**Kick-off memo: tethered underwater salvage grab**

Salvage contractors need to recover pipes, masts and similar long objects from the seabed without sending divers. We will build a grab that hangs from a ship's wire, steers itself over the load, takes hold and is hoisted with it. We plan six a year.

**What it must do**
- Lift 5 t. The loads are round, 0.65 to 1.2 m across, and must be held over at least 1.4 m of their length so that they don't tip.
- Close fully in 10 s or less.
- Hold position in a current of 0.75 m/s, and turn to line up with the load.
- Keep its hold if power fails. A stop button on the ship must end all driven motion.
- Let the pilot see ahead, below and into the grip in the dark. The ship must know its position, heading and depth.

**Where it works**
- Seawater down to 1,000 m and 4 °C, for 2,500 dives.
- On deck it stands unaided, in salt spray.

**Limits**
- 2.4 x 2.4 m in plan and 3.0 m high, in every position of its jaws.
- 3 t in air, empty of load but ready to dive.

**What it connects to**
- The hoisting wire ends in a 17 t shackle.
- A separate 25 mm umbilical brings three-phase 3,000 V for up to 25 kW, three-phase 400 V for small loads, earth, one pair for the stop circuit and one optical fibre. It must not carry the hoisting load.

**Who makes it**
We are a steel fabricator with a machine shop. At six a year there will be no press tools. The only machine that spans our largest parts is a light gantry router, which can't face their full length in one setting.

**Design reasoning**

**1. What the load does to the jaws**

Half of 5 t is 24.5 kN on each side. A round load also wedges the jaws apart. If a tip touches it 24° below its middle, without friction, the side force is 24.5 / tan 24° = 55 kN. At 1.23 m below the hinge that needs 68 kN m a side. This case sizes the drive.

A stall on a single tip gives 72 / 1.23 = 59 kN there. The hoist carries 5 t plus about 2.65 t of machine, or 75 kN.

**2. Two rows of tines that pass each other**

An orange-peel grab holds a pipe near one point, and the pipe tips. One fixed hook with one moving jaw needs a gap under the pipe, which the seabed doesn't leave. I choose two opposed rows of four tines on hinges 550 mm apart.

- The rows are 1,590 and 1,790 mm long. Their tines are offset by 100 mm and are 80 mm wide, so they pass with 20 mm between them.
- Open tips stand 1,380 mm apart, which leaves 90 mm on each side of a 1.2 m load. They run on almost straight from the tines, and so reach 31° below that load's middle. Tips turned down to stand 1,535 mm apart would leave the corner above them to touch it, at only 15.5°. There 5 t needs 24.5 / tan 15.5° x 1.02 - 24.5 x 0.30 = 83 kN m, more than the drive gives.
- At 52° the rows press a 580 mm pipe against a saddle under the head. Smaller pipe is only cradled.
- Each tip ends in a flat toe, 28 x 80 mm, so the machine stands on deck on eight feet.

**3. One cylinder to a row**

An electric drive at the hinge would need about 720:1 behind a 100 N m motor. A hydraulic cylinder needs only a lever.

- 130 mm bore at 210 bar pushes 279 kN. The lever is 249 mm open and 280 mm at 25°. After 7% losses a row gets 65 kN m open and 72 kN m at 25°.
- A 100 mm bore would give 165 kN and 43 kN m, which is too little.
- A dual counterbalance valve on each barrel locks both chambers. It relieves at 280 bar, so a row holds 92 kN m without power.
- The 60 mm cylinder pins see 279,000 / (2 x 2,827) = 49 MPa in shear, or 66 MPa when locked at 280 bar.

**4. Tines under a one-tip stall**

The tines are welded boxes, 135 x 80 mm, of 7.9 mm plate. Two cross tubes join the inner pair, and stub bars carry the outer ones.

With 59 kN on an outer tip, 490 mm beyond the inner tine, the two bars share 29 kN m. The lower one takes about 15 kN m. At 66 mm diameter that is 15,000,000 / 28,200 = 530 MPa. S355 would yield, so the stub bars are wear steel of 450 HB. They run through both tines, so no weld at a tine's face carries the bending alone. The outer tines' sides are wear steel too, with doublers inside at the lower bar.

The hinges have 70 mm chromed 42CrMo4 pins in greased bronze bushes. Under drive, up to about 400 kN a row over four bushes of 70 x 70 mm is 20 MPa.

**5. A base that closes the forces on itself**

Four unbroken webs tie the left hinges to the right ones, so their outward pulls cancel in plate. Two yokes take the cylinders' thrust.

A row at 72 kN m presses about 120 kN into the pipe at a lever of 0.6 m, so the saddle sees up to 240 kN. A single folded trough would bend. Two spines, eight ribs and a back make it a closed box, carried by two wear-steel struts and the yokes' tails.

**6. Hoisting past the roof**

The light roof frame shouldn't carry 75 kN across its slopes. The load goes from the lug through the crown's side bars and solid corner blocks into four 32 mm ties, and down to pads between the webs. The 32 mm lug plate, 130 mm deep over a 544 mm span, sees 114 MPa. In the side bars, 37.5 kN midway between ties 1,100 mm apart gives 10.3 kN m, or about 240 MPa in a 60 x 100 x 6 mm tube, before the crown plate helps. S355 yields at 1.5 times that, and lifting gear should bear twice its load, so these bars are solid: 10,300,000 / 100,000 = 103 MPa, for about 67 kg more. Each tie's M16 screw sees 19 kN / 157 mm² = 120 MPa. The umbilical has its own load ring.

**7. Oil-filled where possible, dry where necessary**

The pump's tank has a lid of 0.64 m². Dry at 1,000 m, it would bear 6.4 MN. I fill the tank with oil and let spring compensators hold it 0.35 bar above the sea. Heat, depth, rods and accumulator move 14.1 l, and two 9 l units cover it. Valve pack and junction box are oil-filled too.

The control board, fibre modem, heading sensor and 24 V supply need dry housings. They sit in two aluminium cans, 300 mm outside and 260 mm inside, with 80 MPa hoop stress at 100 bar. The 42 mm end sees about 119 MPa at its middle.

**8. One pump, used in turn**

A 22 kW motor drives 53 l/min at 210 bar. Both jaws take 6.6 l for a full stroke, so they close in 7.5 s. Four thrusters take 49 l/min. All six at once would need about 36 kW of oil power, beyond the umbilical, so the controller serves the jaws first.

**9. Steering and sight**

- Four ducted propellers lie along the head's cut corners. Each needs 32 N m at 970 rpm for an estimated 1.2 kN. A 12 cc motor gives 32 N m at 185 bar and 36 N m at 210, so there is no reducer. Two 6205 bearings carry the shaft.
- If they pushed as hard astern as ahead, they would give 4 x 1.2 x cos 45° = 3.4 kN sideways, and turn the head with 4 x 1.2 x 0.83 = 4 kN m.
- Camera and lamp tilt from −15° to 95°. About 2 kg hang some 0.1 m from the axis, which needs 2 N m; the worm actuator gives 15 N m and holds unpowered.
- A second camera looks down through the saddle. Sonar, beacon and heading sensor do the rest.

**10. Bought parts, hoses and cables**

Bought: cylinders, pump set, valves, filter, accumulator, compensators, thruster motors, bearings, seals, cameras, lamps, sonar, beacon, zinc anodes and subsea connectors.

Hoses come crimped, with swivel nuts. Those to the cylinders loop round the cylinder's pin. Each electrical service has its own connector size, so no plug fits the socket of another service. The stop loop cuts the coils and the tilt: valves centre, jaws stay locked, the accumulator empties, and cameras and lamps stay on.

**Making**
- Plates: laser-cut, mostly S355, folded or rolled where needed. The lug and struts are plasma-cut.
- Frames: tube sawn with mitres and drilled in jigs. The crown's side bars are sawn from solid 100 x 60 mm flat.
- Pins, hubs, sleeves, cans: turned. Hinge bores are finished in line after welding.
- Tank rim: faced after welding on the gantry router, one half at a time.
- Propellers: investment-cast aluminium.
- Wear steel, and the crown's solid blocks and side bars: preheated for welding.
- Closed tubes: drained, vented and waxed inside.

**Assembly**
1. Weld base, saddle and deck; press in the bushes.
2. Fit the tank compensators and valve pack, and bring the jaw hoses through the deck.
3. Hang the rows, push in the pins, then fit cylinders and guards.
4. Lower in the power unit, its inner hoses joined through a hand hole; add cans and thrusters.
5. Lay the hoses while the bay is open.
6. Lower the roof and screw it down from above; add junction box, plugs, cages, sensors and panels.
7. Fill the three oil circuits, leave the compensators at half stroke, and proof-load.

For service, the roof panels unscrew and the junction box opens from the top.

**Check against the brief**
- 5 t: 68 kN m needed, 72 available at 25°. That 6% margin hangs on the assumed 7% losses, so closing under 5 t isn't shown until a cylinder's push is measured. To be proof-tested.
- 0.65 to 1.2 m across: met by geometry. It clamps from 580 mm and opens to 1,380 mm. With a 1.2 m load against the saddle the tips touch 309 mm, or 31°, below its middle. There 5 t needs 24.5 / tan 31° x 1.17 - 24.5 x 0.24 = 42 kN m, less than the 46 kN m up to which the hoist is cleared (see the weak spots).
- Held over 1.4 m: met, 1,590 mm on the shorter row.
- Closing in 10 s: met by flow, 7.5 s.
- 0.75 m/s current: drag is about 0.5 x 1,025 x 0.75² x 1.2 x 5.2 m² = 1.8 kN. A full push ahead, back or sideways, or a full turn, needs two propellers running astern, where they are weaker, so less than 3.4 kN and 4 kN m is left. Nor does this count the umbilical, of which 1,000 m takes up to 8.6 kN, partly at the head, or the 7.5 s in which the jaws take all the oil. Both have to be worked out before release. Holding and turning are to be tested.
- Hold without power, and stop: provided; to be tested.
- Sight, position, heading and depth: met by the sensors fitted.
- Plan: met, 2.15 x 2.10 m over the guards' bleed valves and the cages.
- Height: met, 2.59 m with tips at their lowest and the umbilical's link upright.
- Mass: 2.65 t is specified as an estimate; a tally of pieces gives 2.48 t, and the oil adds about 0.17 t. It should stay below 3 t. To be weighed.
- On deck: it stands on eight toes with its jaws open; salt spray is to be tested.
- 1,000 m, 4 °C and 2,500 dives: to be tested. The root of the can lids' flange is the tightest place, at an estimated 275 MPa. 6061-T6 yields at about that, so the flange must be thicker or its 3 mm root rounder, and its fatigue worked out, before release.
- Shackle: met, the lug's 48 mm eye takes the 42 mm pin of a 17 t shackle.
- Umbilical: met, the terminal block takes both supplies, earth, stop pair and fibre, and the lug takes the hoist's load.
- 25 kW: not shown. The oil takes 53 x 210 / 600 = 18.6 kW, so pump and motor together must be over 74% efficient, which their makers' curves have to show.

**Weak spots still open**
- A pipe caught nearer its middle than 24° stalls the drive, and the pilot must grip again. Hoisted like that, it could slip out over the deck, so the controller clears the hoist only when the jaws' angle and the pipe's diameter, which the pilot enters, show that 5 t needs no more than 46 kN m, half of what the locks hold. For a pipe on tips that hang right below the hinges that means at least 34° below its middle: 24.5 / tan 34° x 1.23 = 45 kN m. A 1.2 m load against the saddle is cleared at 31°, as it rests on the tips outside the hinges, where its weight helps to close the rows. The winch is the ship's, so the clearance is a green sign on the pilot's screen, which the crew must heed. It stays dark if either cylinder's stroke reading is missing. A sign can be missed, so the buyer has to be asked for an interlock on the winch.
- A stall on one tip brings the S355 near the lower tube to about its yield. A snatch against the locks, at 92 kN m, can take it past that. The tube and the plates round it need thicker or stronger steel.
- The saddle's ends are highly stressed if a short load presses only there. Their stress at 240 kN must be worked out, and the spines deepened there if it nears yield.
- Tank cooling at continuous full thrust is an estimate. It needs a heat balance; at 75 °C the controller stops the pump.

design.py (build123d, millimetres) builds the pieces and their assembly, and ends with product, the parts list, where each made piece names the folder of its shop programs. Its other words: bodies: what moves as one, the first standing still; joins: how the copies of a body hold; joints: a tree, each at 0 in the pose drawn; loops: pins that close a linkage; cables: drawn only; order: each copy with the way it comes from, and how far; show: about six seconds of the product at work; digs: goes into the ground; yearly: how many are made in a year; spec: the ratings, loads, sizes and flows of such a product; drives: what moves each axis; tools: tool points with their payload. Part 1 of 6:

FILE: design.py
"""Tethered underwater salvage grab: a head with four thrusters over two hydraulic rows of tines."""

import math
from collections import namedtuple
from functools import cache

from build123d import *


# ---------------------------------------------------------------- stock and standards
T3, T5, T6, T8, T10, T13, T16, T19, T32 = 3.04, 4.76, 6.35, 7.94, 9.53, 12.7, 15.88, 19.05, 31.75
BOTH = (-1, 1)
GASKET_T, GASKET_GAP = 2, 1.6  # flat rubber seals, free and as their screws squeeze them
SLIP = 0.2  # play of a tube or bar in the cut hole that it is welded into
TUBE_SLIP = 0.8  # and of the cross tubes, which are bought cold-drawn (EN 10305-1), within 0.4 outside and in
PITCH = {4: 0.7, 5: 0.8, 6: 1, 8: 1.25, 10: 1.5, 12: 1.75, 16: 2, 36: 4}
CLEAR = {4: 4.5, 5: 5.5, 6: 6.6, 8: 9, 10: 11, 12: 13.5, 16: 17.5}
FINE = 1.5  # pitch of the ISO 9974 oil ports and of the cable entries; both seal on the flat face round the thread
PORT, BIG_PORT, GLAND, BIG_GLAND, UMBILICAL_GLAND = 14, 18, 16, 25, 32
SMALL_HOSE, HOSE, BIG_HOSE, CABLE, BIG_CABLE, UMBILICAL = 8, 12, 16, 10, 18, 25
RESERVE_HOSE = 24  # DN 16 suction hose with a wire helix, through which the tank's compensators make up the oil that the cylinders draw
# Every hose ends in a swivel nut on a 24 deg cone of ISO 8434-1, which is drawn as a flat seat
Cone24 = namedtuple("Cone24", "size thread flats reach")
CONES = {SMALL_HOSE: Cone24("6L", 12, 14, 24), HOSE: Cone24("8L", 14, 17, 28), BIG_HOSE: Cone24("12L", 18, 22, 32),
         RESERVE_HOSE: Cone24("18L", 26, 32, 38)}  # reach: from the cone to the end of the ferrule
CONE_L, NUT_GRIP, NUT_L = 11, 9, 14
SWEPT_TUBE, SWEPT_R, SWEPT_DROP, SWEPT_L = 18, 27, 48, 70  # the 90 deg hose end of ISO 12151-2 in size 18L
GROMMET, BIG_GROMMET, RESERVE_GROMMET, GROMMET_BEAD, GROMMET_LIP = (24, 16), (30, 22), (40, 30), 1.2, 3  # hole and bore; they are slit, and each hole passes the plug or swivel nut of its lead
PROBE_H, PACK_PROBE, LID_PROBE = 12, (70, -153), (0, -118)  # water probes, and their places at the foot of the valve pack and of the control can
TAG_T, TAG_TAIL, TOOTHED_T = 1, (20, 0, 3), 0.7  # earth tags, where their wire leaves, and the toothed washers under them
FLOOD = 12  # every tube has a drain at its lowest point and a vent at its top, through which it is waxed inside after painting

# ---------------------------------------------------------------- head
HEAD_X, HEAD_Y = 700, 960  # over the flats, from the middle
CROWN_X, CROWN_Y = 340, 600  # the roof's flat top; the head's cut corners begin here too
DECK_Z, EAVES_Z, ROOF_Z = 1490, 1920, 2175
RING_W, TUBE_WALL, TUBE_R = 60, 6, 8  # the wall takes an M6 thread
THIN_WALL = 4  # of the posts and the roof bars that have no threads
DECK_RING_H, TOP_RING_H, DECK_INSET = 80, 60, 9
DECK_T = T8
# Flooding windows in deck and crown, as (x, y, width, length)
DECK_WINDOWS = [(535, s * 265, 160, 170) for s in BOTH] + [(-505, s * 275, 210, 150) for s in BOTH] + [(-85, -800, 230, 150), (-25, 800, 110, 150)]
CROWN_WINDOWS = [(0, 370, 420, 300), (-50, -140, 380, 150), (-50, 120, 380, 120)]  # the first lies over the tank's hand hole
UNDER_DECK = DECK_Z - DECK_T
DECK_RING_Z, TOP_RING_Z = UNDER_DECK - DECK_RING_H / 2, EAVES_Z - TOP_RING_H / 2
CORNER_N = (CROWN_X + HEAD_Y) / math.sqrt(2)  # a cut corner's face, from the middle
CORNER_M = (HEAD_Y + CROWN_Y - HEAD_X - CROWN_X) / 2 / math.sqrt(2)  # and its own middle, along it
CORNER_L = (HEAD_X - CROWN_X) * math.sqrt(2)
POST_W, POST_D, POST_Y, POST_IN = 60, 40, 500, 32
BLOCK, BLOCK_H = 100, 110  # solid corners of the crown
BLOCK_X, BLOCK_Y, UNDER_CROWN = CROWN_X - BLOCK / 2, CROWN_Y - BLOCK / 2, ROOF_Z - T6
CROWN_BAR_H, CROWN_BAR_IN = 100, 8  # the frame under the crown plate
TIE_D, TIE_PAD_W, TIE_PROUD = 32, 80, 8  # four ties carry the load from pads between the webs up to the crown
TIE_PILOT, TIE_LEAD, TIE_PLAY, TIE_WELL = 8, 3, 1, 72  # a tie's end enters its block, and is screwed to it from a greased well under the eye bolt
RAFTER_W, RAFTER_H, RAFTER_IN = 80, 40, 8
RAFTER_RUN, RAFTER_RISE = HEAD_Y - RAFTER_IN - CROWN_Y, UNDER_CROWN - EAVES_Z
SLOPE, SLOPE_L = math.degrees(math.atan2(RAFTER_RISE, RAFTER_RUN)), math.hypot(RAFTER_RUN, RAFTER_RISE)
PANEL_SCREW_IN, PANEL_SCREWS_AT, PANEL_HOLE = 60, (85, 385), 7.5
LUG_R, LUG_BORE, LUG_RISE, LUG_DEPTH = 60, 48, 50, 130  # takes the pin of a 17 t shackle
EYE_D, EYE_L, EYE_COLLAR, EYE_OUT, EYE_IN, EYE_H = 36, 54, 75, 126, 70, 128  # DIN 580 M36

# ---------------------------------------------------------------- base and hinges
HINGE_X, HINGE_Z, BOSS_R = 275, 1155, 80
WEB_Y, ARCH_Z, SKIRT_Z = (465, 690), 1165, 1255
WEB_WINDOW, YOKE_WINDOW = (130, 150, 1360), (100, 130, 1368)  # diameter, pitch from the middle, and height
CHORD_W, CHORD_END = 130, 50  # flanges under the skirts, which the cylinders bend against the hinges
BASE_X = HINGE_X + BOSS_R
SLEEVE_D, SLEEVE_BORE, SLEEVE_SEAT, SLEEVE_Y, SLEEVE_L = 116, 78, 72, 415, 290  # greased sleeves between the tines
PIN_D, PIN_PLAY = 70, 0.1  # H8/f7 once the pins are chromed
BUSH_D, BUSH_BORE, BUSH_L, BUSH_FLANGE, BUSH_LIP, BUSH_PRESS = 82, 70.2, 70, 108, 5, 0.1  # bronze bushes, whose bore closes by the press
END_FLOAT = 1  # at each end of a sleeve; the hubs are set to it by spacers on a dummy shaft before they are welded
HUB_D, HUB_PROUD, CAP_D, CAP_PCD, CAP_SCREWS, PIN_SCREW_PITCH = 116, 5, 114, 93, 6, 36
SADDLE_Z, STRUT_W, STRUT_HEAD, STRUT_FLARE, STRUT_FOOT_R = 935, 56, 200, 70, 22  # solid struts, spread where they are welded under the inner webs
YOKE_TAIL, TAIL_WINDOW = 300, (80, 1165)  # the yokes run down to the saddle and brace it sideways: width at the root, and a window's diameter and height
SADDLE_L, SADDLE_X, SADDLE_WING, SADDLE_R = 1520, 125, 62, 12
# Two spines and a back make a closed box of the saddle. It bears the 240 kN of both rows at the middle of an overhang, or one row's 120 kN on a wing
SPINE_X, SPINE_H, SPINE_END, SPINE_L, SPINE_KNEE, BACK_W, BACK_R = 52, 76, 16, 1480, 510, 126, 20
SADDLE_RIB_END, END_RIB_Y = 22, 630
GRIP_CAMERA_D, GRIP_CAMERA_H, GRIP_CAMERA_FLANGE, GRIP_CAMERA_SCREW = 46, 50, 6, 36  # looks down through the middle of the saddle

# ---------------------------------------------------------------- rows
TINE_Y = ((265, 755), (365, 855))  # inner and outer tines of the right and the left row, which pass each other by 20
TINE_W, TINE_DEPTH = 80, 135
TINE_R, TINE_FROM, TINE_TO = 755, 83, 4  # the long arc of the middle line
KNEE_FLAT, KNEE_R, SHIN_ANGLE, SHIN_L = 10, 150, -25, 205
TIP_TOE, TIP_OFFSET, TIP_SPIGOT, TIP_DRAIN, TIP_DRAIN_AT = 28, -40, 25, 16, (50, 14)  # the tips run on almost straight from the shins, to reach well under a 1.2 m load
STUD_D, STUD_H, STUD_ANGLES, STUD_ON_SHIN = 20, 20, [12 + 10.75 * k for k in range(5)], 50
CROSS_R, CROSS_ANGLES, CROSS_D, CROSS_WALL, CROSS_PROUD = 768, (25, 49), 82.5, 11, 15
STUB_D, STUB_PROUD, STUB_ROOT_R, STUB_CENTRE = 66, 4, 25, (20, 16)  # bars of hardened wear steel reach on to the outer tines; a hole shows in their ends
STUB_BUTT, STUB_BEVEL, STUB_IN, STUB_HOLLOW = 40, 8, 12, (45, 90)  # their thick end passes through the inner tine, and is butt-welded to the cross tube behind it, over a spigot
DOUBLER_W, DOUBLER_SPAN = 52, 19  # strips inside the outer tines, so many degrees either side of the lower bar
ROD_D, ROD_R, ROD_ANGLES = 16, 710, [17 + 8 * k for k in range(8)]
JAW_RANGE = (-0.9, 52)  # from one end of the piston's stroke to the other
HORN_PIN, HORN_R, HORN_EYE_R = (660, -210), 58, 66  # from the hinge
ROW_BOX = 60  # from each horn to its inner tine, two plates make a box of this depth between the cross tubes
CHEEK_Y = 99  # outer faces of horns and yokes
YOKE_PIN, YOKE_LOBE, YOKE_TOP = (530, 1270), (540, 1250, 95), 560
EYE_BOSS_D, EYE_BOSS_Y, EYE_GAP, RAM_PIN_D = 90, 107, 142, 60  # pins of the cylinders
KEEPER_D, KEEPER_PCD, KEEPER_SCREWS, KEEPER_PITCH = 94, 75, 4, 30

# hydraulic cylinder 130/70 x 250
RAM_BORE, RAM_ROD, RAM_STROKE, RAM_CLOSED, RAM_TUBE = 130, 70, 250, 515, 150  # bore and stroke
RAM_EYE, RAM_EYE_W, RAM_NECK, RAM_BASE, RAM_PISTON = 100, 140, 53, 35, 50
RAM_FRONT = RAM_CLOSED - RAM_NECK - 12
LOCK_AT, LOCK, LOCK_SCREW, LOCK_PITCH = (150, 0, -82), (110, 90, 50), (42, 33), 40  # the load-holding valve under the barrel
RAM_SENSOR = (65, -58, -107)  # where the lead of its stroke and pressure transducers leaves
BAR, LINE_DROP, LOCK_BAR = 210, 25, 280  # what the pump holds, what filter, hoses and valve take of it at full flow, and what relieves a locked cylinder

GUARD_AT, GUARD_SLOPE, GUARD_L = (1070, 1150), 27, 478  # the outer end of its ridge
GUARD_RIDGE, GUARD_ROOT, GUARD_NOSE, GUARD_R = 66, 215, 98, 4
GUARD_SLOT, GUARD_SLOT_AT = (340, 22), -240
GUARD_WINDOW = [(-405, -98), (-405, -177), (-130, -98)]
GUARD_SCREWS = [(-458, -117), (-458, -195)]
COMP_D, COMP_L, COMP_Z, COMP_SCREW_Y, BLEED_X = 84, 320, -50, 22, -26  # oil compensators under the guards
COMP_LEVEL_Y = 27  # the pocket for a level sensor

# ---------------------------------------------------------------- thrusters; z runs from the pedestal's face to the duct's mouth
THRUST_N, THRUST_M, THRUST_Z = 827, 177, 1675
THRUST_DROP = THRUST_Z - DECK_Z
DUCT_R, DUCT_TAIL_R, DUCT_THROAT, DUCT_L, DUCT_LIP, DUCT_PCD = 175, 172, 156, 175, 5, 328
SPIDER_R, SPIDER_ARM, SPIDER_ANGLES = 62, 24, (90, 210, 330)  # carries the duct
FOOT_W, FOOT_L, FOOT_NOSE, FOOT_BOLTS = 166, 205, 5, [(x, z) for x in (-70, 70) for z in (-45, -178)]
STAND_W, GUSSET_X, GUSSET_TOP, GUSSET_Y = 110, 26, 125, -64
HOUSING_D, HOUSING_BACK, NOSE_D, NOSE_Z, HOUSING_PCD = 120, -115, 70, 55, 96
BEARING_ID, BEARING_OD, BEARING_W, BEARINGS_Z = 25, 52, 15, (15, -45)  # 6205
SEAT_PLAY, JOURNAL_TIGHT = 0.02, 0.01  # H7 and k6: the outer rings slide in
SEAL_D, SEAL_W, SEAL_Z = 40, 7, 35  # two shaft seals back to back; their rubber is sold 0.2 over this size for the press, and drawn at it
SEAL_LAND, SEAT_END = 24.9, 31  # the seals' land is 24.95 once chromed: within their 25 h11, and the front bearing slides over it to its seat
SEAL_PLUG, SEAL_PLUG_SUNK, SEAL_WAY = 8, 0.5, 4  # the room between them is filled with oil through two plugs, so that it takes the sea's pressure and neither lip does
SHAFT_END, SHAFT_COLLAR, SHAFT_BACK, SHAFT_TIP = 20, 31, -76, 156
COLLAR_D, COLLAR_T = 44, 4  # spreads the nut's clamp, 16 kN at 50 N m, over the aluminium hub
KEY_W, KEY_L, KEY_SEAT, KEY_TOP, KEYS_Z = 6, 25, 6.5, 12.8, (95, -61)  # DIN 6885 A
COUPLING_KEYWAY = 6.05  # D10, for the motor's key to slide in
COUPLING_D, COUPLING_L, COUPLING_Z, SET_SCREW_AT, SET_SCREW_L, SPACER_WALL = 38, 57, -103.5, 43, 8, 4
PROP_R, PROP_PITCH, PROP_HUB, PROP_L, PROP_Z, BLADES = 153, 300, 66, 70, 60, 4
BLADE_ROWS = [(24, 54, 13), (60, 82, 11), (105, 114, 8), (158, 140, 6)]  # radius, chord and thickness
BLADE_EDGE, BLADE_Z = 2.5, 33
MOTOR_D, MOTOR_L, MOTOR_FLANGE, MOTOR_SPIGOT, MOTOR_PCD, MOTOR_PORTS_Z, MOTOR_PORT_Y = 110, 122, 14, 10, 96, (-54, -90), 72
MOTOR_CC, MOTOR_DRAIN_Z = 12, -24  # displacement and case drain
MOTOR_RING, MOTOR_RING_SEAT = (52, 3), (56.6, 4)  # O-ring on the motor's spigot, squeezed by 23%

CAGE_M, CAGE_RIBS, CAGE_PITCH, CAGE_HALF = 297, 6, 50, 215
CAGE_R, CAGE_BULGE, CAGE_DEPTH, CAGE_BAR, CAGE_BAR_ANGLES = 245, 130, 20, 10, (-36, 0, 36)
CAGE_FOOT, CAGE_SCREW = (276, 44), 100

# ---------------------------------------------------------------- power unit
TANK_X, TANK_Y, TANK_R, TANK_H = 240, 670, 45, 390
TANK_RIB, TANK_RIBS_Z, TANK_LIP, TANK_RIM = 15, (1640, 1780), 25, 50
TANK_FLOOR_Z = DECK_Z + T6
TANK_LID_Z = TANK_FLOOR_Z + TANK_H + T13
TANK_FOOT = (278, 330)
TANK_BOLTS = [(s * TANK_FOOT[0], u * TANK_FOOT[1] + v) for s in (-1, 1) for u in (-1, 1) for v in (-20, 20)]
TANK_SCREW_OUT, TANK_SCREW_PITCH = 14, 100  # the lid's screws stand outside the wall, clear of the oil
TANK_CORNER_SCREW = (TANK_R + TANK_SCREW_OUT) / math.sqrt(2) - TANK_R
TANK_SCREWS = [(s * (TANK_X + TANK_SCREW_OUT), k * TANK_SCREW_PITCH) for s in BOTH for k in range(-6, 7)] + [((k - 1.5) * TANK_SCREW_PITCH, s * (TANK_Y + TANK_SCREW_OUT)) for k in range(4) for s in BOTH]
TANK_SCREWS += [(s * (TANK_X + TANK_CORNER_SCREW), u * (TANK_Y + TANK_CORNER_SCREW)) for s in BOTH for u in BOTH]
TANK_CORD, TANK_GROOVE, TANK_GROOVE_DEPTH, TANK_SEAL_IN = 7, 9.5, 5.4, 5  # the lid sits hard on the faced rim, and its O-ring is squeezed by 1.6, or 23%
TANK_FEEDS = [(150, -520), (165, 500)]  # from the pump to the filter and to the accumulator
RESERVE_Y = 265
TANK_PORTS = [(-165, 470), (-190, -RESERVE_Y), (-190, RESERVE_Y)]  # return, and the two compensators
TANK_VENTS = [(-40, 615), (30, 615), (100, 615)]  # filling, bleeding, and the accumulator's dump line
TANK_DRAINS = [(195, -590), (-195, -590), (-195, 590), (195, 590)]  # from the cases of the thruster motors
TANK_SOCKET, TANK_PROBE = (60, 270), (-190, 350)  # the motor's supply, and the probe for heat and water
HATCH_Y, HATCH, HATCH_R, HATCH_LAP = 450, (160, 200), 30, 28  # a hand hole over the pump's outlets, relief valve and strainer
SUMP_Y, SUMP_BOSS_D = 560, 48  # the drain plug under the floor
# From 4 to 75 deg C the 200 l of oil swell by 9.9 l; depth takes 1.3, the rods 1.9 and the accumulator 1: 14.1 l, which two 9 l compensators under the deck give
RESERVE_D, RESERVE_L, RESERVE_DROP, RESERVE_FOOT, LEVEL_LEAD_X, LEVEL_Y = 190, 480, 108, (220, 110, 8.5), -320, -50
RESERVE_WAY_X = -RESERVE_L / 2 - CONE_L - SWEPT_DROP
RAIL_X, RAIL_W, RAIL_L, DRIVE_Y, DRIVE_FEET = 160, 50, 420, -70, 170  # the motor and pump inside
DRIVE_D, DRIVE_L, DRIVE_H, DRIVE_SHAFT = 280, 560, 150, 42
BELL_L, PUMP_D, PUMP_L, PUMP_PCD = 130, 150, 150, 220
FILTER_AT, ACCU_AT, VESSEL_D, VESSEL_FOOT = (128, -745), (128, 745), 90, 62
FILL_AT, FILL_W, FILL_H, FILL_FOOT, FILL_PORTS_Z = (-130, 900), 70, 290, 60, (70, 130, 190, 250)  # couplings at the rear: they fill valve pack, junction box and tank, and bleed the tank

# ---------------------------------------------------------------- valve pack
PACK_X, PACK_W, PACK_L, PACK_H, PACK_WALL, PACK_FLOOR, PACK_R = -465, 270, 360, 150, 20, 62, 12
PACK_SUMP, VALVE_LAND = PACK_FLOOR - 1, 72  # the valves stand on a land that is finished with a face mill
STATIONS = [-125 + 50 * k for k in range(6)]
VALVE_SCREWS = [(-21.5, -15.5), (19, -16.25), (19, 16.25), (-21.5, 15.5)]  # ISO 4401-03 (NG6)
VALVE_AB, VALVE_PT, VALVE_WAY, VALVE_H, VALVE_L, VALVE_GRIP = 8.75, 10.4, 7, 46, 210, 22
WORK_Z, GALLERY_X, GALLERY_Z, GALLERY_LEAN = 48, 15, 20, 14
PACK_BOLTS = [(x, y) for x in (-70, 70) for y in (-155, 155)]
PACK_SCREWS = [(x, y) for x in (-125, 125) for y in (-140, -47, 47, 140)] + [(x, y) for x in (-55, 55) for y in (-170, 170)]
PACK_GLANDS, PACK_GLAND_Z, PACK_LID_T = (-40, 40, 0), 132, T13  # sockets in the rear wall: 24 V, RS-485 with the stop line, dump valve
PACK_SENSORS, PACK_SENSOR_Z = (-80, -40, 0, 40), 118  # sockets in the front wall: tank probe, right and left cylinder, oil level
SENSOR_SOCKETS_X, PROBE_SOCKET_X = (-43, -21, 15, 33), 48  # and theirs on the board, beside that of the water probe
DRIVER, DRIVER_HOLES, DRIVER_RISE = (140, 220), [(x, y) for x in (-60, 60) for y in (-100, 0, 100)], 60
COIL_SOCKETS_Y, PCB_T, PCB_HOLE = [0.64 * y for y in STATIONS], 2, 4.3
ELBOW_OUT, ELBOW_UP, MAKE_UP_X = 22, 22, 285  # the small compensators' hoses pass the deck at this x

# ---------------------------------------------------------------- pressure cans and junction box
CAN_X, CAN_Y, CAN_Z = 645, 250, 1680  # the middle of a can's mouth
CAN_D, CAN_BORE, CAN_L, CAN_END, CAN_PCD, CAN_SCREWS = 300, 260, 205, 42, 281, 6  # end and lid bear 100 bar
LID_T, LID_SPIGOT, LID_DISH, LID_PLAY = 18, 47, 10, 0.18  # the anodising takes 0.08 of the play
CAN_CORNER_R, LID_ROOT_R = 15, 3  # the corner of a can's end and the root of its lid's flange bend at every dive
CAN_LEAD = 5.5  # depth of the cone in the mouth that leads the O-rings in and clears the lid's root
ORING_CORD, ORING_GROOVE, ORING_DEPTH, ORINGS_Z = 4, 5, 3.2, (-9, -19)  # the depth counts from the bore: squeezed by a fifth
LID_GLANDS = [(90 * math.sin(math.radians(a)), -90 * math.cos(math.radians(a))) for a in (-45, -15, 15, 45)]
LID_POSTS, LID_UNIT, LID_EARTH = [(x, y) for x in (-75, 75) for y in (-30, 60)], [(-52, 40), (52, 40)], (-100, -20)
LID_GYRO = [(-26, 102), (26, 102)]
CONTROL, CONTROL_Y, CONTROL_RISE = (170, 110), 15, 40
BRACKET_W, BRACKET_H, BRACKET_FOOT, BRACKET_R, BRACKET_SCREW, BRACKET_BOLT = 200, 280, 95, 10, 60, (65, 62)  # behind the cans
TERM_Y, TERM_D, TERM_T, TERM_PCD, TERM_BOLTS, RING_THREAD = -400, 296, 14, 272, 8, 16  # the junction box hangs through the crown plate by this flange
JBOX_LID_D, JBOX_LID_T, JBOX_PCD, TERM_GLAND_X, TERM_BLEED_X = 248, 26, 226, -81, 81
JBOX_D, JBOX_BORE, JBOX_H, JBOX_FLOOR, JBOX_SPIGOT, JBOX_ORING_Z = 244, 208, 122, 18, 24, -12  # filled with oil
JBOX_MOTOR, JBOX_SOCKETS, JBOX_PORT = (-35, -35), [(15, -70), (60, -50)], (80, -8)  # in its floor: motor, fibre, 400 V and compensator
JBOX_FILL, JBOX_PROBE = (25, 0), (-30, -82)  # its filling port and water probe
JBOX_EARTH_IN, JBOX_EARTH_OUT = (-80, -35), (65, 70)

# ---------------------------------------------------------------- sensors and lamps
TILT_AT, TILT_D, TILT_L, TILT_FLANGE, TILT_PCD = (200, -928, 1350), 56, 110, 10, 34  # the output's face
TILT_SCREWS_X, TILT_RANGE = (30, 95), (-15, 95)  # foot and range
CRADLE_Y, CRADLE_DROP, CAMERA_X, LAMP_X = 60, 84, -75, 62
CAMERA_D, LAMP_D, OPTIC_L, OPTIC_SCREW = 76, 64, 100, 21
OPTIC_WAY = 25  # passes the 22 mm plug on the lead of camera and lamp
SIDE_LAMP_Y = 430
SPLITTER_X, SPLITTER, SPLITTER_BOLT, SPLITTER_PITCH, SPLITTER_Z = 550, (100, 100, 46), 62, 34, 26
CAMERA_WAYS = [(SPLITTER_X + SPLITTER_PITCH * k, -130) for k in (1, 0, -1)]  # tilt actuator, lamp and camera
GRIP_WAY, LEVEL_WAY = (305, 125), (SPLITTER_X + SPLITTER_PITCH, 130)  # grip camera, and the level sensor of the junction box's oil
SONAR_AT, SONAR, SONAR_DIP, SONAR_SCREW, SONAR_BOLT_Y = (812, 1430), (150, 200, 110), 30, 22, 55
BEACON_AT, BEACON_D, BEACON_L, BEACON_DIP, BEACON_SCREW = (378, -110, 2290), 112, 150, 50, 25
BEACON_FOOT, BEACON_BOLTS = (170, 275, 75), (195, 250)
ANODES = [(x, y) for x in (-500, 500) for y in (-420, 420)] + [(x, 815) for x in (-250, 250)]  # under the deck
ANODE_D, ANODE_H = 110, 35

# ---------------------------------------------------------------- helpers
Bar = namedtuple("Bar", "w h wall length start end", defaults=(0, 0))
Drilling = namedtuple("Drilling", "at along d depth pitch blind", defaults=(0, False))
BASE, TOP = (Align.CENTER, Align.CENTER, Align.MIN), (Align.CENTER, Align.CENTER, Align.MAX)
UP, DOWN = (0, 0, 1), (0, 0, -1)


def polar(r, degrees, about=(0, 0)):
    return about[0] + r * math.cos(math.radians(degrees)), about[1] + r * math.sin(math.radians(degrees))


def bolt_circle(pcd, count, first=0):
    return [polar(pcd / 2, first + 360 * k / count) for k in range(count)]


def tapped(at, along, d, depth, blind=False, pitch=None):
    return Drilling(at, along, d, depth, pitch or PITCH[d], blind)


def drill(holes):
    """Cuts drilled and tapped holes into the part being built; a blind thread's core hole runs three pitches on, and a plain blind hole ends in the drill's point."""
    for d, depth, pitch, blind in dict.fromkeys(h[2:] for h in holes):
        with Locations(*[Plane(h.at, z_dir=h.along) for h in holes if h[2:] == (d, depth, pitch, blind)]):
            Cylinder(d / 2, depth, align=BASE, mode=Mode.SUBTRACT)
            if blind and pitch:
                Cylinder(round(d - pitch, 1) / 2, depth + 3 * pitch, align=BASE, mode=Mode.SUBTRACT)
            elif blind:
                with Locations((0, 0, depth)):
                    Cone(d / 2, 0, 0.3 * d, align=BASE, mode=Mode.SUBTRACT)


def half_section(*corners):
    """The sketch that a round piece is revolved from: (radius, z) corners."""
    with BuildSketch(Plane.XZ) as sketch:
        with BuildLine():
            Polyline(*corners, close=True)
        make_face()
    return sketch.sketch


def folded(plane, inside, radius, thickness):
    """The section of a bent plate, from the corners of its inner face, turning left."""
    with BuildSketch(plane) as sketch:
        with BuildLine():
            FilletPolyline(*inside, radius=radius)
            offset(amount=thickness, side=Side.RIGHT)
        make_face()
    return sketch.sketch


def wrapped(*discs):
    """The outline that a belt takes round discs (x, y, r), listed anticlockwise."""
    turns = [math.degrees(math.atan2(b[1] - a[1], b[0] - a[0]) - math.acos((a[2] - b[2]) / math.dist(a[:2], b[:2]))) for a, b in zip(discs, discs[1:] + discs[:1])]
    with BuildSketch() as sketch:
        with BuildLine():
            for k, (a, b) in enumerate(zip(discs, discs[1:] + discs[:1])):
                if a[2]:
                    CenterArc(a[:2], a[2], turns[k - 1], (turns[k] - turns[k - 1]) % 360)
                Line(polar(a[2], turns[k], a), polar(b[2], turns[k], b))
        make_face()
    return sketch.sketch


def rims(part, *heights):
    """The circular edges about z that lie at these heights."""
    return [e for e in part.edges().filter_by(GeomType.CIRCLE) if any((e.arc_center - Vector(0, 0, z)).length < 1e-4 for z in heights)]


def sawn_tube(bar, holes=()):
    """A rectangular tube along x, w across y and h across z, its ends mitred about z."""
    with BuildPart() as tube:
        with BuildSketch(Plane.YZ):
            RectangleRounded(bar.w, bar.h, TUBE_R)
            RectangleRounded(bar.w - 2 * bar.wall, bar.h - 2 * bar.wall, TUBE_R - bar.wall, mode=Mode.SUBTRACT)
        extrude(amount=bar.length / 2 + 2 * bar.w, both=True)
        for way, mitre in ((-1, bar.start), (1, bar.end)):
            split(bisect_by=Plane((way * bar.length / 2, 0, 0), z_dir=(-way, way * math.tan(math.radians(mitre)), 0)))
        drill(holes)
    return tube.part


def sawn_round(d, length, wall=0, holes=()):
    with BuildPart() as bar:
        with BuildSketch():
            Circle(d / 2)
            if wall:
                Circle(d / 2 - wall, mode=Mode.SUBTRACT)
        extrude(amount=length / 2, both=True)
        drill(holes)
    return bar.part


def bush(outside, inside, length, holes=(), edge=1):
    with BuildPart() as ring:
        Cylinder(outside / 2, length, align=BASE)
        Cylinder(inside / 2, length, align=BASE, mode=Mode.SUBTRACT)
        if edge:
            chamfer(rims(ring, 0, length), edge)
        drill(holes)
    return ring.part


def aim(at, way, x=None):
    """A place whose z points this way."""
    return Location(Plane(at, z_dir=way) if x is None else Plane(at, x_dir=x, z_dir=way))


def point(frame, *xyz):
    return tuple((frame * Pos(*xyz)).position)


def heading(frame, *xyz):
    return tuple(round(v, 6) for v in Vector(point(frame, *xyz)) - frame.position)


def into(frame, outer, *xyz):
    """A point of one frame, seen from another."""
    return point(outer.inverse() * frame, *xyz)


UPRIGHT = Rot(90, 0, 0)  # a sketch's y becomes z
SIDES = [Rot(0, 0, 0), Rot(0, 0, 180)]  # right, left
CORNERS = [(1, -1), (-1, -1), (-1, 1), (1, 1)]
ROWS = [side * Pos(HINGE_X, 0, HINGE_Z) for side in SIDES]
GUARDS = [side * Pos(GUARD_AT[0], 0, GUARD_AT[1]) * Rot(0, GUARD_SLOPE, 0) for side in SIDES]
RAM_SPAN = (HINGE_X + HORN_PIN[0] - YOKE_PIN[0], HINGE_Z + HORN_PIN[1] - YOKE_PIN[1])
RAM_OUT = math.hypot(*RAM_SPAN) - RAM_CLOSED
RAMS = [side * Pos(YOKE_PIN[0], 0, YOKE_PIN[1]) * Rot(0, -math.degrees(math.atan2(RAM_SPAN[1], RAM_SPAN[0])), 0) for side in SIDES]


def at_corner(corner, out, along, z):
    """Out from the middle through a cut corner, and along that corner toward the head's end."""
    sx, sy = corner
    return sx * (out - along) / math.sqrt(2), sy * (out + along) / math.sqrt(2), z


THRUSTERS = [aim(at_corner(c, THRUST_N, THRUST_M, THRUST_Z), (-c[0], c[1], 0), (-c[1], -c[0], 0)) for c in CORNERS]
CAGES = [aim(at_corner(c, CORNER_N, CAGE_M, THRUST_Z), (c[1], -c[0], 0), (*c, 0)) for c in CORNERS]
CANS = [aim((CAN_X, y, CAN_Z), (1, 0, 0), (0, 1, 0)) for y in (-CAN_Y, CAN_Y)]  # control, power
PACK = Pos(PACK_X, 0, DECK_Z)
TILT = Pos(*TILT_AT)
FILL = Pos(*FILL_AT, DECK_Z)
DRIVE = aim((0, DRIVE_Y + DRIVE_L / 2, TANK_FLOOR_Z + T19 + DRIVE_H), (0, 1, 0), (-1, 0, 0))  # the motor's flange
JBOX = Pos(0, TERM_Y, ROOF_Z + TERM_T - JBOX_H)
JBOX_LID = JBOX * Pos(0, 0, JBOX_H)
SONAR_PLACE = Pos(SONAR_AT[0], 0, SONAR_AT[1]) * Rot(0, SONAR_DIP, 0)
BEACON = Pos(*BEACON_AT) * Rot(0, 90 + BEACON_DIP, 0)
POSTS = [Pos(0, s * (HEAD_Y - POST_IN)) for s in BOTH] + [Pos(sx * (HEAD_X - POST_IN), sy * POST_Y) * Rot(0, 0, 90) for sx, sy in CORNERS]
# The four roof slopes: x along the eaves, y up the slope, z out of the panel; and their half widths.
SLOPES = [(Rot(0, 0, turn) * Pos(0, RAFTER_IN - reach, EAVES_Z) * Rot(SLOPE, 0, 0), half) for turn, reach, half in ((0, HEAD_Y, CROWN_X), (180, HEAD_Y, CROWN_X), (90, HEAD_X, CROWN_Y), (270, HEAD_X, CROWN_Y))]

# ---------------------------------------------------------------- deck
def ring_bar(height, outside, wall=TUBE_WALL):
    return Bar(RING_W, height, wall, outside - RING_W * math.tan(math.radians(22.5)), -22.5, 22.5)


def flood_holes(bar, *places):
    """In a level bar: drains in its floor, and vents at the top of its inner wall."""
    vent = (bar.h - FLOOD) / 2 - TUBE_R - 1
    return [h for x in places for h in (Drilling((x, 0, -bar.h / 2), UP, FLOOD, bar.wall), Drilling((x, -bar.w / 2, vent), (0, 1, 0), FLOOD, bar.wall))]


def vents(bar, *places):
    """In a bar that stands or slopes, and drains through its lower end."""
    return [Drilling((x, -bar.w / 2, 0), (0, 1, 0), FLOOD, bar.wall) for x in places]


def post_drains(*places):
    return [Drilling((x, RING_W / 2 - POST_IN, DECK_RING_H / 2), DOWN, FLOOD, TUBE_WALL) for x in places]


def wall_threads(places, z=0, side=1, d=6):
    """Through a bar's outer wall, or its inner one."""
    return [tapped((x, side * RING_W / 2, z), (0, -side, 0), d, TUBE_WALL) for x in places]


DECK_END, DECK_SIDE, DECK_CORNER = (ring_bar(DECK_RING_H, n) for n in (2 * CROWN_X, 2 * CROWN_Y, CORNER_L))
CAGE_SCREWS_X = [CAGE_M - CORNER_M + s * CAGE_SCREW for s in BOTH]
DECK_END_HOLES = flood_holes(DECK_END, -150, 150) + post_drains(0) + wall_threads([-TILT_AT[0] - x for x in TILT_SCREWS_X], side=-1)
DECK_SIDE_HOLES = flood_holes(DECK_SIDE, -300, 300) + post_drains(-POST_Y, POST_Y) + wall_threads([-SONAR_BOLT_Y, SONAR_BOLT_Y, SIDE_LAMP_Y])


def deck_corner_holes(hand):
    """Threads for a cage, and room for the ends of a pedestal's outer bolts."""
    room = [Drilling((hand * (THRUST_M + z - CORNER_M), THRUST_N + x - CORNER_N + RING_W / 2, DECK_RING_H / 2), DOWN, 14, TUBE_WALL) for x, z in FOOT_BOLTS if x > 0]
    return flood_holes(DECK_CORNER, hand * 130) + wall_threads([hand * x for x in CAGE_SCREWS_X], THRUST_Z - CAGE_HALF - DECK_RING_Z) + room


def make_deck_end_bar():
    return sawn_tube(DECK_END, DECK_END_HOLES)


def make_deck_side_bar():
    return sawn_tube(DECK_SIDE, DECK_SIDE_HOLES)


def make_deck_corner_bar():
    return sawn_tube(DECK_CORNER, deck_corner_holes(1))


def make_deck_corner_bar_mirrored():
    return mirror(make_deck_corner_bar(), Plane.YZ)


PEDESTAL_BOLTS = [point(t, x, 0, z)[:2] for t in THRUSTERS for x, z in FOOT_BOLTS]
BRACKET_BOLTS = [point(c, s * BRACKET_BOLT[0], 0, -CAN_L - BRACKET_BOLT[1])[:2] for c in CANS for s in BOTH]
VESSEL_BOLTS = [(x + s * VESSEL_FOOT, y) for x, y in (FILTER_AT, ACCU_AT) for s in BOTH]
FILL_BOLTS = [(FILL_AT[0] + s * 18, FILL_AT[1] - 42) for s in BOTH]
RESERVE_BOLTS = [(s * RESERVE_FOOT[0], y * RESERVE_Y + u * RESERVE_FOOT[1]) for y in BOTH for s in BOTH for u in BOTH]
JAW_STATIONS = STATIONS[2:4]
RESERVE_WAYS = [(RESERVE_WAY_X, s * RESERVE_Y) for s in BOTH]
SENSOR_WAYS = [(-MAKE_UP_X, -s * RAM_SENSOR[1]) for s in BOTH] + [(LEVEL_LEAD_X, LEVEL_Y - RESERVE_Y)]  # right and left cylinder, oil level
HOSE_WAYS = [(PACK_X + s * (PACK_W / 2 + ELBOW_OUT), y) for s in BOTH for y in JAW_STATIONS]
DECK_WAYS = [(s * MAKE_UP_X, 0) for s in BOTH] + SENSOR_WAYS + CAMERA_WAYS + [GRIP_WAY, LEVEL_WAY]
SPLITTER_BOLTS = [(SPLITTER_X + s * SPLITTER_BOLT, s * SPLITTER_PITCH / 2) for s in BOTH]
DECK_HOLES = [tapped((x, y, DECK_T), DOWN, 8, DECK_T) for x, y in PEDESTAL_BOLTS + TANK_BOLTS + BRACKET_BOLTS + VESSEL_BOLTS + RESERVE_BOLTS + ANODES + FILL_BOLTS + SPLITTER_BOLTS]


def windows(places):
    for x, y, width, length in places:
        with Locations((x, y)):
            RectangleRounded(width, length, 50, mode=Mode.SUBTRACT)


def make_deck_plate():
    with BuildPart() as plate:
        with BuildSketch():
            Polygon((0, 0), (HEAD_X, 0), (HEAD_X, CROWN_Y), (CROWN_X, HEAD_Y), (0, HEAD_Y), align=None)
            mirror(about=Plane.YZ)
            mirror(about=Plane.XZ)
            offset(amount=-DECK_INSET, kind=Kind.INTERSECTION)
            with Locations((0, -250), (0, 250)):  # water drains under the tank
                RectangleRounded(400, 260, 50, mode=Mode.SUBTRACT)
            with Locations((0, -SUMP_Y), (0, SUMP_Y)):
                RectangleRounded(400, 130, 50, mode=Mode.SUBTRACT)
            windows(DECK_WINDOWS)
            for ways, (hole, _) in ((DECK_WAYS, GROMMET), (HOSE_WAYS, BIG_GROMMET), (RESERVE_WAYS, RESERVE_GROMMET)):
                with Locations(*ways):
                    Circle(hole / 2, mode=Mode.SUBTRACT)
            with Locations(*[(sx * BLOCK_X, sy * BLOCK_Y) for sx, sy in CORNERS]):
                Circle((TIE_D + SLIP) / 2, mode=Mode.SUBTRACT)
            with Locations(*[point(post, 0, 0, 0)[:2] for post in POSTS]):  # the posts drain into the ring
                Circle(FLOOD / 2, mode=Mode.SUBTRACT)
            with Locations(*[(PACK_X + x, y) for x, y in PACK_BOLTS]):
                Circle(CLEAR[10] / 2, mode=Mode.SUBTRACT)
        extrude(amount=DECK_T)
        drill(DECK_HOLES)
    return plate.part


POST = Bar(POST_D, POST_W, THIN_WALL, EAVES_Z - TOP_RING_H - T13 - DECK_Z)
POST_HOLES = vents(POST, POST.length / 2 - 15)
POST_CAP_HOLES = [tapped((0, 0, T13), DOWN, 12, T13)]


def make_post():
    return sawn_tube(POST, POST_HOLES)


def make_post_cap():
    with BuildPart() as cap:
        with BuildSketch():
            RectangleRounded(POST_W, POST_D, TUBE_R)
        extrude(amount=T13)
        drill(POST_CAP_HOLES)
    return cap.part


# ---------------------------------------------------------------- base
def base_web(inner):
    """One of the four plates that carry the hinge sleeves and tie them together; its origin lies between the hinges."""
    top, arch = UNDER_DECK - HINGE_Z, ARCH_Z - HINGE_Z
    with BuildPart() as web:
        with BuildSketch() as outline:
            with Locations((0, (top + arch) / 2)):
                Rectangle(2 * BASE_X, top - arch)
            with Locations((-HINGE_X, 0), (HINGE_X, 0)):
                Circle(BOSS_R)
                with Locations((0, arch / 2)):
                    Rectangle(2 * BOSS_R, arch)
            fillet([v for v in outline.vertices() if abs(v.Y - arch) < 1e-6 and abs(v.X) < HINGE_X], 9)
            with Locations((-HINGE_X, 0), (HINGE_X, 0)):
                Circle((SLEEVE_D + SLIP) / 2, mode=Mode.SUBTRACT)
            if inner:
                d, x, z = WEB_WINDOW
                with Locations((-x, z - HINGE_Z), (x, z - HINGE_Z)):
                    Circle(d / 2, mode=Mode.SUBTRACT)
        extrude(amount=T16)
    return web.part


def make_base_web():
    return base_web(False)


def make_inner_web():
    return base_web(True)


def make_tie_pad():
    """Bridges two webs under the deck; its origin lies on the tie's axis."""
    with BuildPart() as pad:
        with BuildSketch():
            with Locations((0, sum(WEB_Y) / 2 - BLOCK_Y)):
                Rectangle(TIE_PAD_W, WEB_Y[1] - WEB_Y[0] - T16)
            Circle((TIE_D + SLIP) / 2, mode=Mode.SUBTRACT)
        extrude(amount=T19)
    return pad.part


SKIRT_L = WEB_Y[1] + T16 / 2 - CHEEK_Y


def make_base_skirt():
    with BuildPart() as skirt:
        with BuildSketch():
            Rectangle(SKIRT_L, UNDER_DECK - SKIRT_Z, align=(Align.CENTER, Align.MIN))
        extrude(amount=T10)
    return skirt.part


SKIRT_X = BASE_X + T10


def make_base_chord():
    """Runs under two skirts and both yokes, from one inner web to the other; its origin lies on the skirts' outer face."""
    end = WEB_Y[0] - T16 / 2
    with BuildPart() as chord:
        with BuildSketch():
            Polygon((0, 0), (0, end), (-CHORD_END, end), (-CHORD_W, CHEEK_Y), (-CHORD_W, 0), align=None)
            mirror(about=Plane.XZ)
        extrude(amount=T13)
    return chord.part


BACK_Z = SADDLE_Z + SPINE_H + T13
YOKE_HOLES = [tapped((s * x, z - YOKE_PIN[1], T19), DOWN, 10, T19) for s in BOTH for x, _, z in (point(GUARDS[0], u, 0, v) for u, v in GUARD_SCREWS)]


def make_yoke():
    """Runs across the base and takes the thrust of both cylinders; its tail stands on the saddle. Its origin lies between their pins."""
    top, low = UNDER_DECK - YOKE_PIN[1], SKIRT_Z - YOKE_PIN[1]
    (x, z, r), (window, pitch, window_z) = YOKE_LOBE, YOKE_WINDOW
    lobe = wrapped((x, z - YOKE_PIN[1], r), (YOKE_TOP, top, 0), (SKIRT_X, top, 0), (SKIRT_X, low, 0))
    with BuildPart() as yoke:
        with BuildSketch() as outline:
            add(lobe)
            with Locations((YOKE_PIN[0], 0)):
                Circle((EYE_BOSS_D + SLIP) / 2, mode=Mode.SUBTRACT)
            mirror(about=Plane.YZ)
            with Locations((0, (top + low) / 2)):
                Rectangle(2 * SKIRT_X, top - low)
            with Locations(*[(k * pitch, window_z - YOKE_PIN[1]) for k in (-2, -1, 1, 2)]):
                Circle(window / 2, mode=Mode.SUBTRACT)
            Polygon(*[(s * width / 2, z - YOKE_PIN[1]) for s, width, z in ((-1, BACK_W, BACK_Z), (1, BACK_W, BACK_Z), (1, YOKE_TAIL, SKIRT_Z), (-1, YOKE_TAIL, SKIRT_Z))], align=None)
            fillet([v for v in outline.vertices() if abs(abs(v.X) - YOKE_TAIL / 2) < 1e-6 and abs(v.Y - low) < 1e-6], STRUT_FLARE)
            with Locations((0, TAIL_WINDOW[1] - YOKE_PIN[1])):
                Circle(TAIL_WINDOW[0] / 2, mode=Mode.SUBTRACT)
        extrude(amount=T19)
        drill(YOKE_HOLES)
    return yoke.part


EYE_BOSS_L = EYE_BOSS_Y - EYE_GAP / 2
EYE_BOSS_HOLES = [tapped((x, y, EYE_BOSS_L), DOWN, 6, 12, blind=True) for x, y in bolt_circle(KEEPER_PCD, KEEPER_SCREWS, 45)]


def make_eye_boss():
    return bush(EYE_BOSS_D, RAM_PIN_D, EYE_BOSS_L, EYE_BOSS_HOLES)


SLEEVE_HOLES = [tapped((0, -SLEEVE_D / 2, SLEEVE_L / 2), (0, 1, 0), 10, 20, pitch=1)]


def make_hinge_sleeve():
    seat, far = BUSH_D / 2, SLEEVE_L - SLEEVE_SEAT
    with BuildPart() as sleeve:
        revolve(half_section((seat, 0), (SLEEVE_D / 2, 0), (SLEEVE_D / 2, SLEEVE_L), (seat, SLEEVE_L), (seat, far), (SLEEVE_BORE / 2, far), (SLEEVE_BORE / 2, SLEEVE_SEAT), (seat, SLEEVE_SEAT)))
        chamfer(rims(sleeve, 0, SLEEVE_L), 1)
        drill(SLEEVE_HOLES)
    return sleeve.part


def make_hinge_bush():
    with BuildPart() as piece:
        revolve(half_section((BUSH_BORE / 2, -BUSH_L), ((BUSH_D + BUSH_PRESS) / 2, -BUSH_L), ((BUSH_D + BUSH_PRESS) / 2, 0), (BUSH_FLANGE / 2, 0), (BUSH_FLANGE / 2, BUSH_LIP), (BUSH_BORE / 2, BUSH_LIP)))
        chamfer(rims(piece, -BUSH_L, BUSH_LIP), 1)
    return piece.part


YOKE_Y = CHEEK_Y - T19 / 2
RIBS_Y = [s * y for y in (YOKE_Y, (YOKE_Y + WEB_Y[0]) / 2, WEB_Y[0]) for s in BOTH]
SPINE_FALL = (SPINE_H - SPINE_END) / (SPINE_L / 2 - SPINE_KNEE)
END_RIB_H = round(SPINE_H - SPINE_FALL * (END_RIB_Y + T13 / 2 - SPINE_KNEE), 1)
SADDLE_DRAINS_Y = [s * (a + b) / 2 for a, b in zip(RIBS_Y[1::2], [*RIBS_Y[3::2], END_RIB_Y]) for s in BOTH]
GRIP_CAMERA_SCREWS = [(s * GRIP_CAMERA_SCREW, 0) for s in BOTH]
BACK_HOLES = [tapped((x, y, SPINE_H + T13), DOWN, 6, T13) for x, y in GRIP_CAMERA_SCREWS]


def make_saddle_strut():
    """Stands on the saddle's back, over a rib; its origin lies under its foot."""
    top, waist = ARCH_Z - BACK_Z, STRUT_W / 2
    with BuildPart() as strut:
        with BuildSketch() as outline:
            Polygon((0, 0), (SPINE_X, 0), (SPINE_X, 6), (waist, 20), (waist, top - 55), (STRUT_HEAD / 2, top - 6), (STRUT_HEAD / 2, top), (0, top), align=None)
            foot, head = outline.vertices().filter_by(lambda v: abs(v.X - waist) < 1e-6).sort_by(Axis.Y)
            fillet(foot, STRUT_FOOT_R)
            fillet(outline.vertices().sort_by_distance(head)[0], STRUT_FLARE)
            mirror(about=Plane.YZ)
        extrude(amount=T32)
    return strut.part


def make_saddle():
    """The load is drawn up against this trough. The jaws clamp what is 580 or more across; smaller pipe is only cradled, and must be taken at its middle."""
    wing = SADDLE_X + SADDLE_WING
    with BuildPart() as saddle:
        extrude(folded(Plane.XZ, [(wing, -T8 - SADDLE_WING), (SADDLE_X, -T8), (-SADDLE_X, -T8), (-wing, -T8 - SADDLE_WING)], SADDLE_R, T8), SADDLE_L / 2, both=True)
        with BuildSketch():
            with Locations(*[(0, y) for y in SADDLE_DRAINS_Y]):
                Circle(FLOOD / 2)
            Circle(GRIP_CAMERA_D / 2 + 1)
        extrude(amount=-T8, mode=Mode.SUBTRACT)
    return saddle.part


def make_saddle_spine():
    """A side wall of the saddle's box, halved into the ribs."""
    with BuildPart() as spine:
        with BuildSketch() as outline:
            Polygon((0, 0), (SPINE_L / 2, 0), (SPINE_L / 2, SPINE_END), (SPINE_KNEE, SPINE_H), (0, SPINE_H), align=None)
            fillet(outline.vertices().sort_by_distance((SPINE_KNEE, SPINE_H))[0], BACK_R)
            with Locations((END_RIB_Y, 0)):
                Rectangle(T13 + SLIP, END_RIB_H, mode=Mode.SUBTRACT)
            mirror(about=Plane.YZ)
            with Locations(*[(y, 0) for y in RIBS_Y]):
                Rectangle(T16 + SLIP, SPINE_H, mode=Mode.SUBTRACT)
        extrude(amount=T8)
    return spine.part


def saddle_back(holes=()):
    """Closes the box from above; its ends stay open, and drain."""
    section = folded(Plane.YZ, [(SPINE_L / 2, SPINE_END), (SPINE_KNEE, SPINE_H), (-SPINE_KNEE, SPINE_H), (-SPINE_L / 2, SPINE_END)], BACK_R, T13)
    with BuildPart() as back:
        extrude(section, BACK_W / 2, both=True)
        with Locations((0, 0, SPINE_H)):
            Cylinder(GRIP_CAMERA_D / 2 + 1, T13, align=BASE, mode=Mode.SUBTRACT)
        drill(holes)
    return back.part


def make_saddle_back():
    return saddle_back(BACK_HOLES)


def saddle_rib(height, thickness):
    """Lies across the saddle, through its box and down over both wings."""
    fold = SADDLE_X + T8 * math.tan(math.radians(22.5))
    toe = polar(SADDLE_WING * math.sqrt(2) - 5, -45, (fold, 0))
    with BuildPart() as rib:
        with BuildSketch():
            Polygon((0, 0), (fold, 0), toe, polar(SADDLE_RIB_END, 45, toe), (fold, min(2 * SADDLE_RIB_END, height - 10)), (BACK_W / 2 + T8, height), (0, height), align=None)
            with Locations((SPINE_X, height)):
                Rectangle(T8 + SLIP, height, mode=Mode.SUBTRACT)
            mirror(about=Plane.YZ)
        extrude(amount=thickness)
    return rib.part


def make_saddle_rib():
    return saddle_rib(SPINE_H, T16)


def make_saddle_end_rib():
    return saddle_rib(END_RIB_H, T13)


# ---------------------------------------------------------------- roof
def post_screw_holes(*places):
    """The screw bears on the lower wall, and the key goes in through the upper one."""
    y = RING_W / 2 - POST_IN
    return [h for x in places for h in (Drilling((x, y, TOP_RING_H / 2), DOWN, 22, THIN_WALL), Drilling((x, y, -TOP_RING_H / 2), UP, CLEAR[12], THIN_WALL))]


TOP_END, TOP_SIDE, TOP_CORNER = (ring_bar(TOP_RING_H, *bar) for bar in ((2 * CROWN_X, THIN_WALL), (2 * CROWN_Y, THIN_WALL), (CORNER_L, TUBE_WALL)))

TOP_END_HOLES, TOP_SIDE_HOLES = post_screw_holes(0) + flood_holes(TOP_END, -150, 150), post_screw_holes(-POST_Y, POST_Y) + flood_holes(TOP_SIDE, 0)
TOP_CORNER_HOLES = [Drilling((0, 0, s * TOP_RING_H / 2), (0, 0, -s), FLOOD, TUBE_WALL) for s in BOTH] + wall_threads(CAGE_SCREWS_X)  # it drains either way up


def make_top_end_bar():
    return sawn_tube(TOP_END, TOP_END_HOLES)


def make_top_side_bar():
    return sawn_tube(TOP_SIDE, TOP_SIDE_HOLES)


def make_top_corner_bar():
    return sawn_tube(TOP_CORNER, TOP_CORNER_HOLES)


RAFTER_FOOT, RAFTER_HEAD = RAFTER_H / 2 / math.tan(math.radians(SLOPE)), RAFTER_H / 2 * math.tan(math.radians(SLOPE))
RAFTER = Bar(RAFTER_H, RAFTER_W, TUBE_WALL, SLOPE_L - RAFTER_FOOT - RAFTER_HEAD, SLOPE - 90, SLOPE)
RAFTER_MID = RAFTER_FOOT + RAFTER.length / 2
# A rafter's foot overhangs the top ring on the inside, and drains there.
RAFTER_HOLES = vents(RAFTER, RAFTER.length / 2 - 15) + [tapped((y - RAFTER_MID, RAFTER_H / 2, s * (PANEL_SCREW_IN - RAFTER_W / 2)), (0, -1, 0), 6, TUBE_WALL) for y in PANEL_SCREWS_AT for s in BOTH]


def make_rafter():
    return sawn_tube(RAFTER, RAFTER_HOLES)


EYE_CORE = EYE_D - PITCH[EYE_D]


def make_crown_block():
    with BuildPart() as block:
        Box(BLOCK, BLOCK, BLOCK_H)
        with Locations((0, 0, BLOCK_H / 2)):
            CounterBoreHole(CLEAR[16] / 2, EYE_CORE / 2, TIE_WELL)
            Cylinder(EYE_D / 2, EYE_L + 4, align=TOP, mode=Mode.SUBTRACT)
        with Locations((0, 0, -BLOCK_H / 2)):
            Cylinder((TIE_D + TIE_PLAY) / 2, TIE_PILOT, align=BASE, mode=Mode.SUBTRACT)
        chamfer(rims(block, -BLOCK_H / 2), TIE_LEAD)
    return block.part


CROWN_SIDE_L = 2 * (CROWN_Y - BLOCK)
CROWN_END = Bar(RING_W, TOP_RING_H, THIN_WALL, 2 * (CROWN_X - BLOCK))
FRAME_EARTH_Y = TERM_Y + JBOX_EARTH_OUT[1]
CROWN_SIDE_HOLES, CROWN_END_HOLES = [tapped((-FRAME_EARTH_Y, -RING_W / 2, 0), (0, 1, 0), 6, 10, blind=True)], flood_holes(CROWN_END, -180, 180)
LUG_X = CROWN_X - CROWN_BAR_IN - RING_W
LUG_FOOT = LUG_R + 20


def make_crown_side_bar():
    """Solid, as it takes half of the hoist's load midway between two ties."""
    with BuildPart() as bar:
        Box(CROWN_SIDE_L, RING_W, CROWN_BAR_H)
        drill(CROWN_SIDE_HOLES)
    return bar.part


def make_crown_end_bar():
    return sawn_tube(CROWN_END, CROWN_END_HOLES)


def make_lifting_lug():
    """A beam between the crown's side bars; its eye stands through the crown plate, on the lifting line."""
    eye = wrapped((0, T6 + LUG_RISE, LUG_R), (-LUG_FOOT, 0, 0), (-LUG_FOOT, -LUG_R, 0), (LUG_FOOT, -LUG_R, 0), (LUG_FOOT, 0, 0))
    with BuildPart() as lug:
        with BuildSketch():
            Polygon((-LUG_X, 0), (-LUG_X, TUBE_R - CROWN_BAR_H), (-LUG_FOOT, -LUG_DEPTH), (LUG_FOOT, -LUG_DEPTH), (LUG_X, TUBE_R - CROWN_BAR_H), (LUG_X, 0), align=None)
            add(eye)
            with Locations((0, T6 + LUG_RISE)):
                Circle(LUG_BORE / 2, mode=Mode.SUBTRACT)
        extrude(amount=T32)
    return lug.part


BEACON_BOLT_Y = BEACON_AT[1] - BEACON_D / 2 + 42
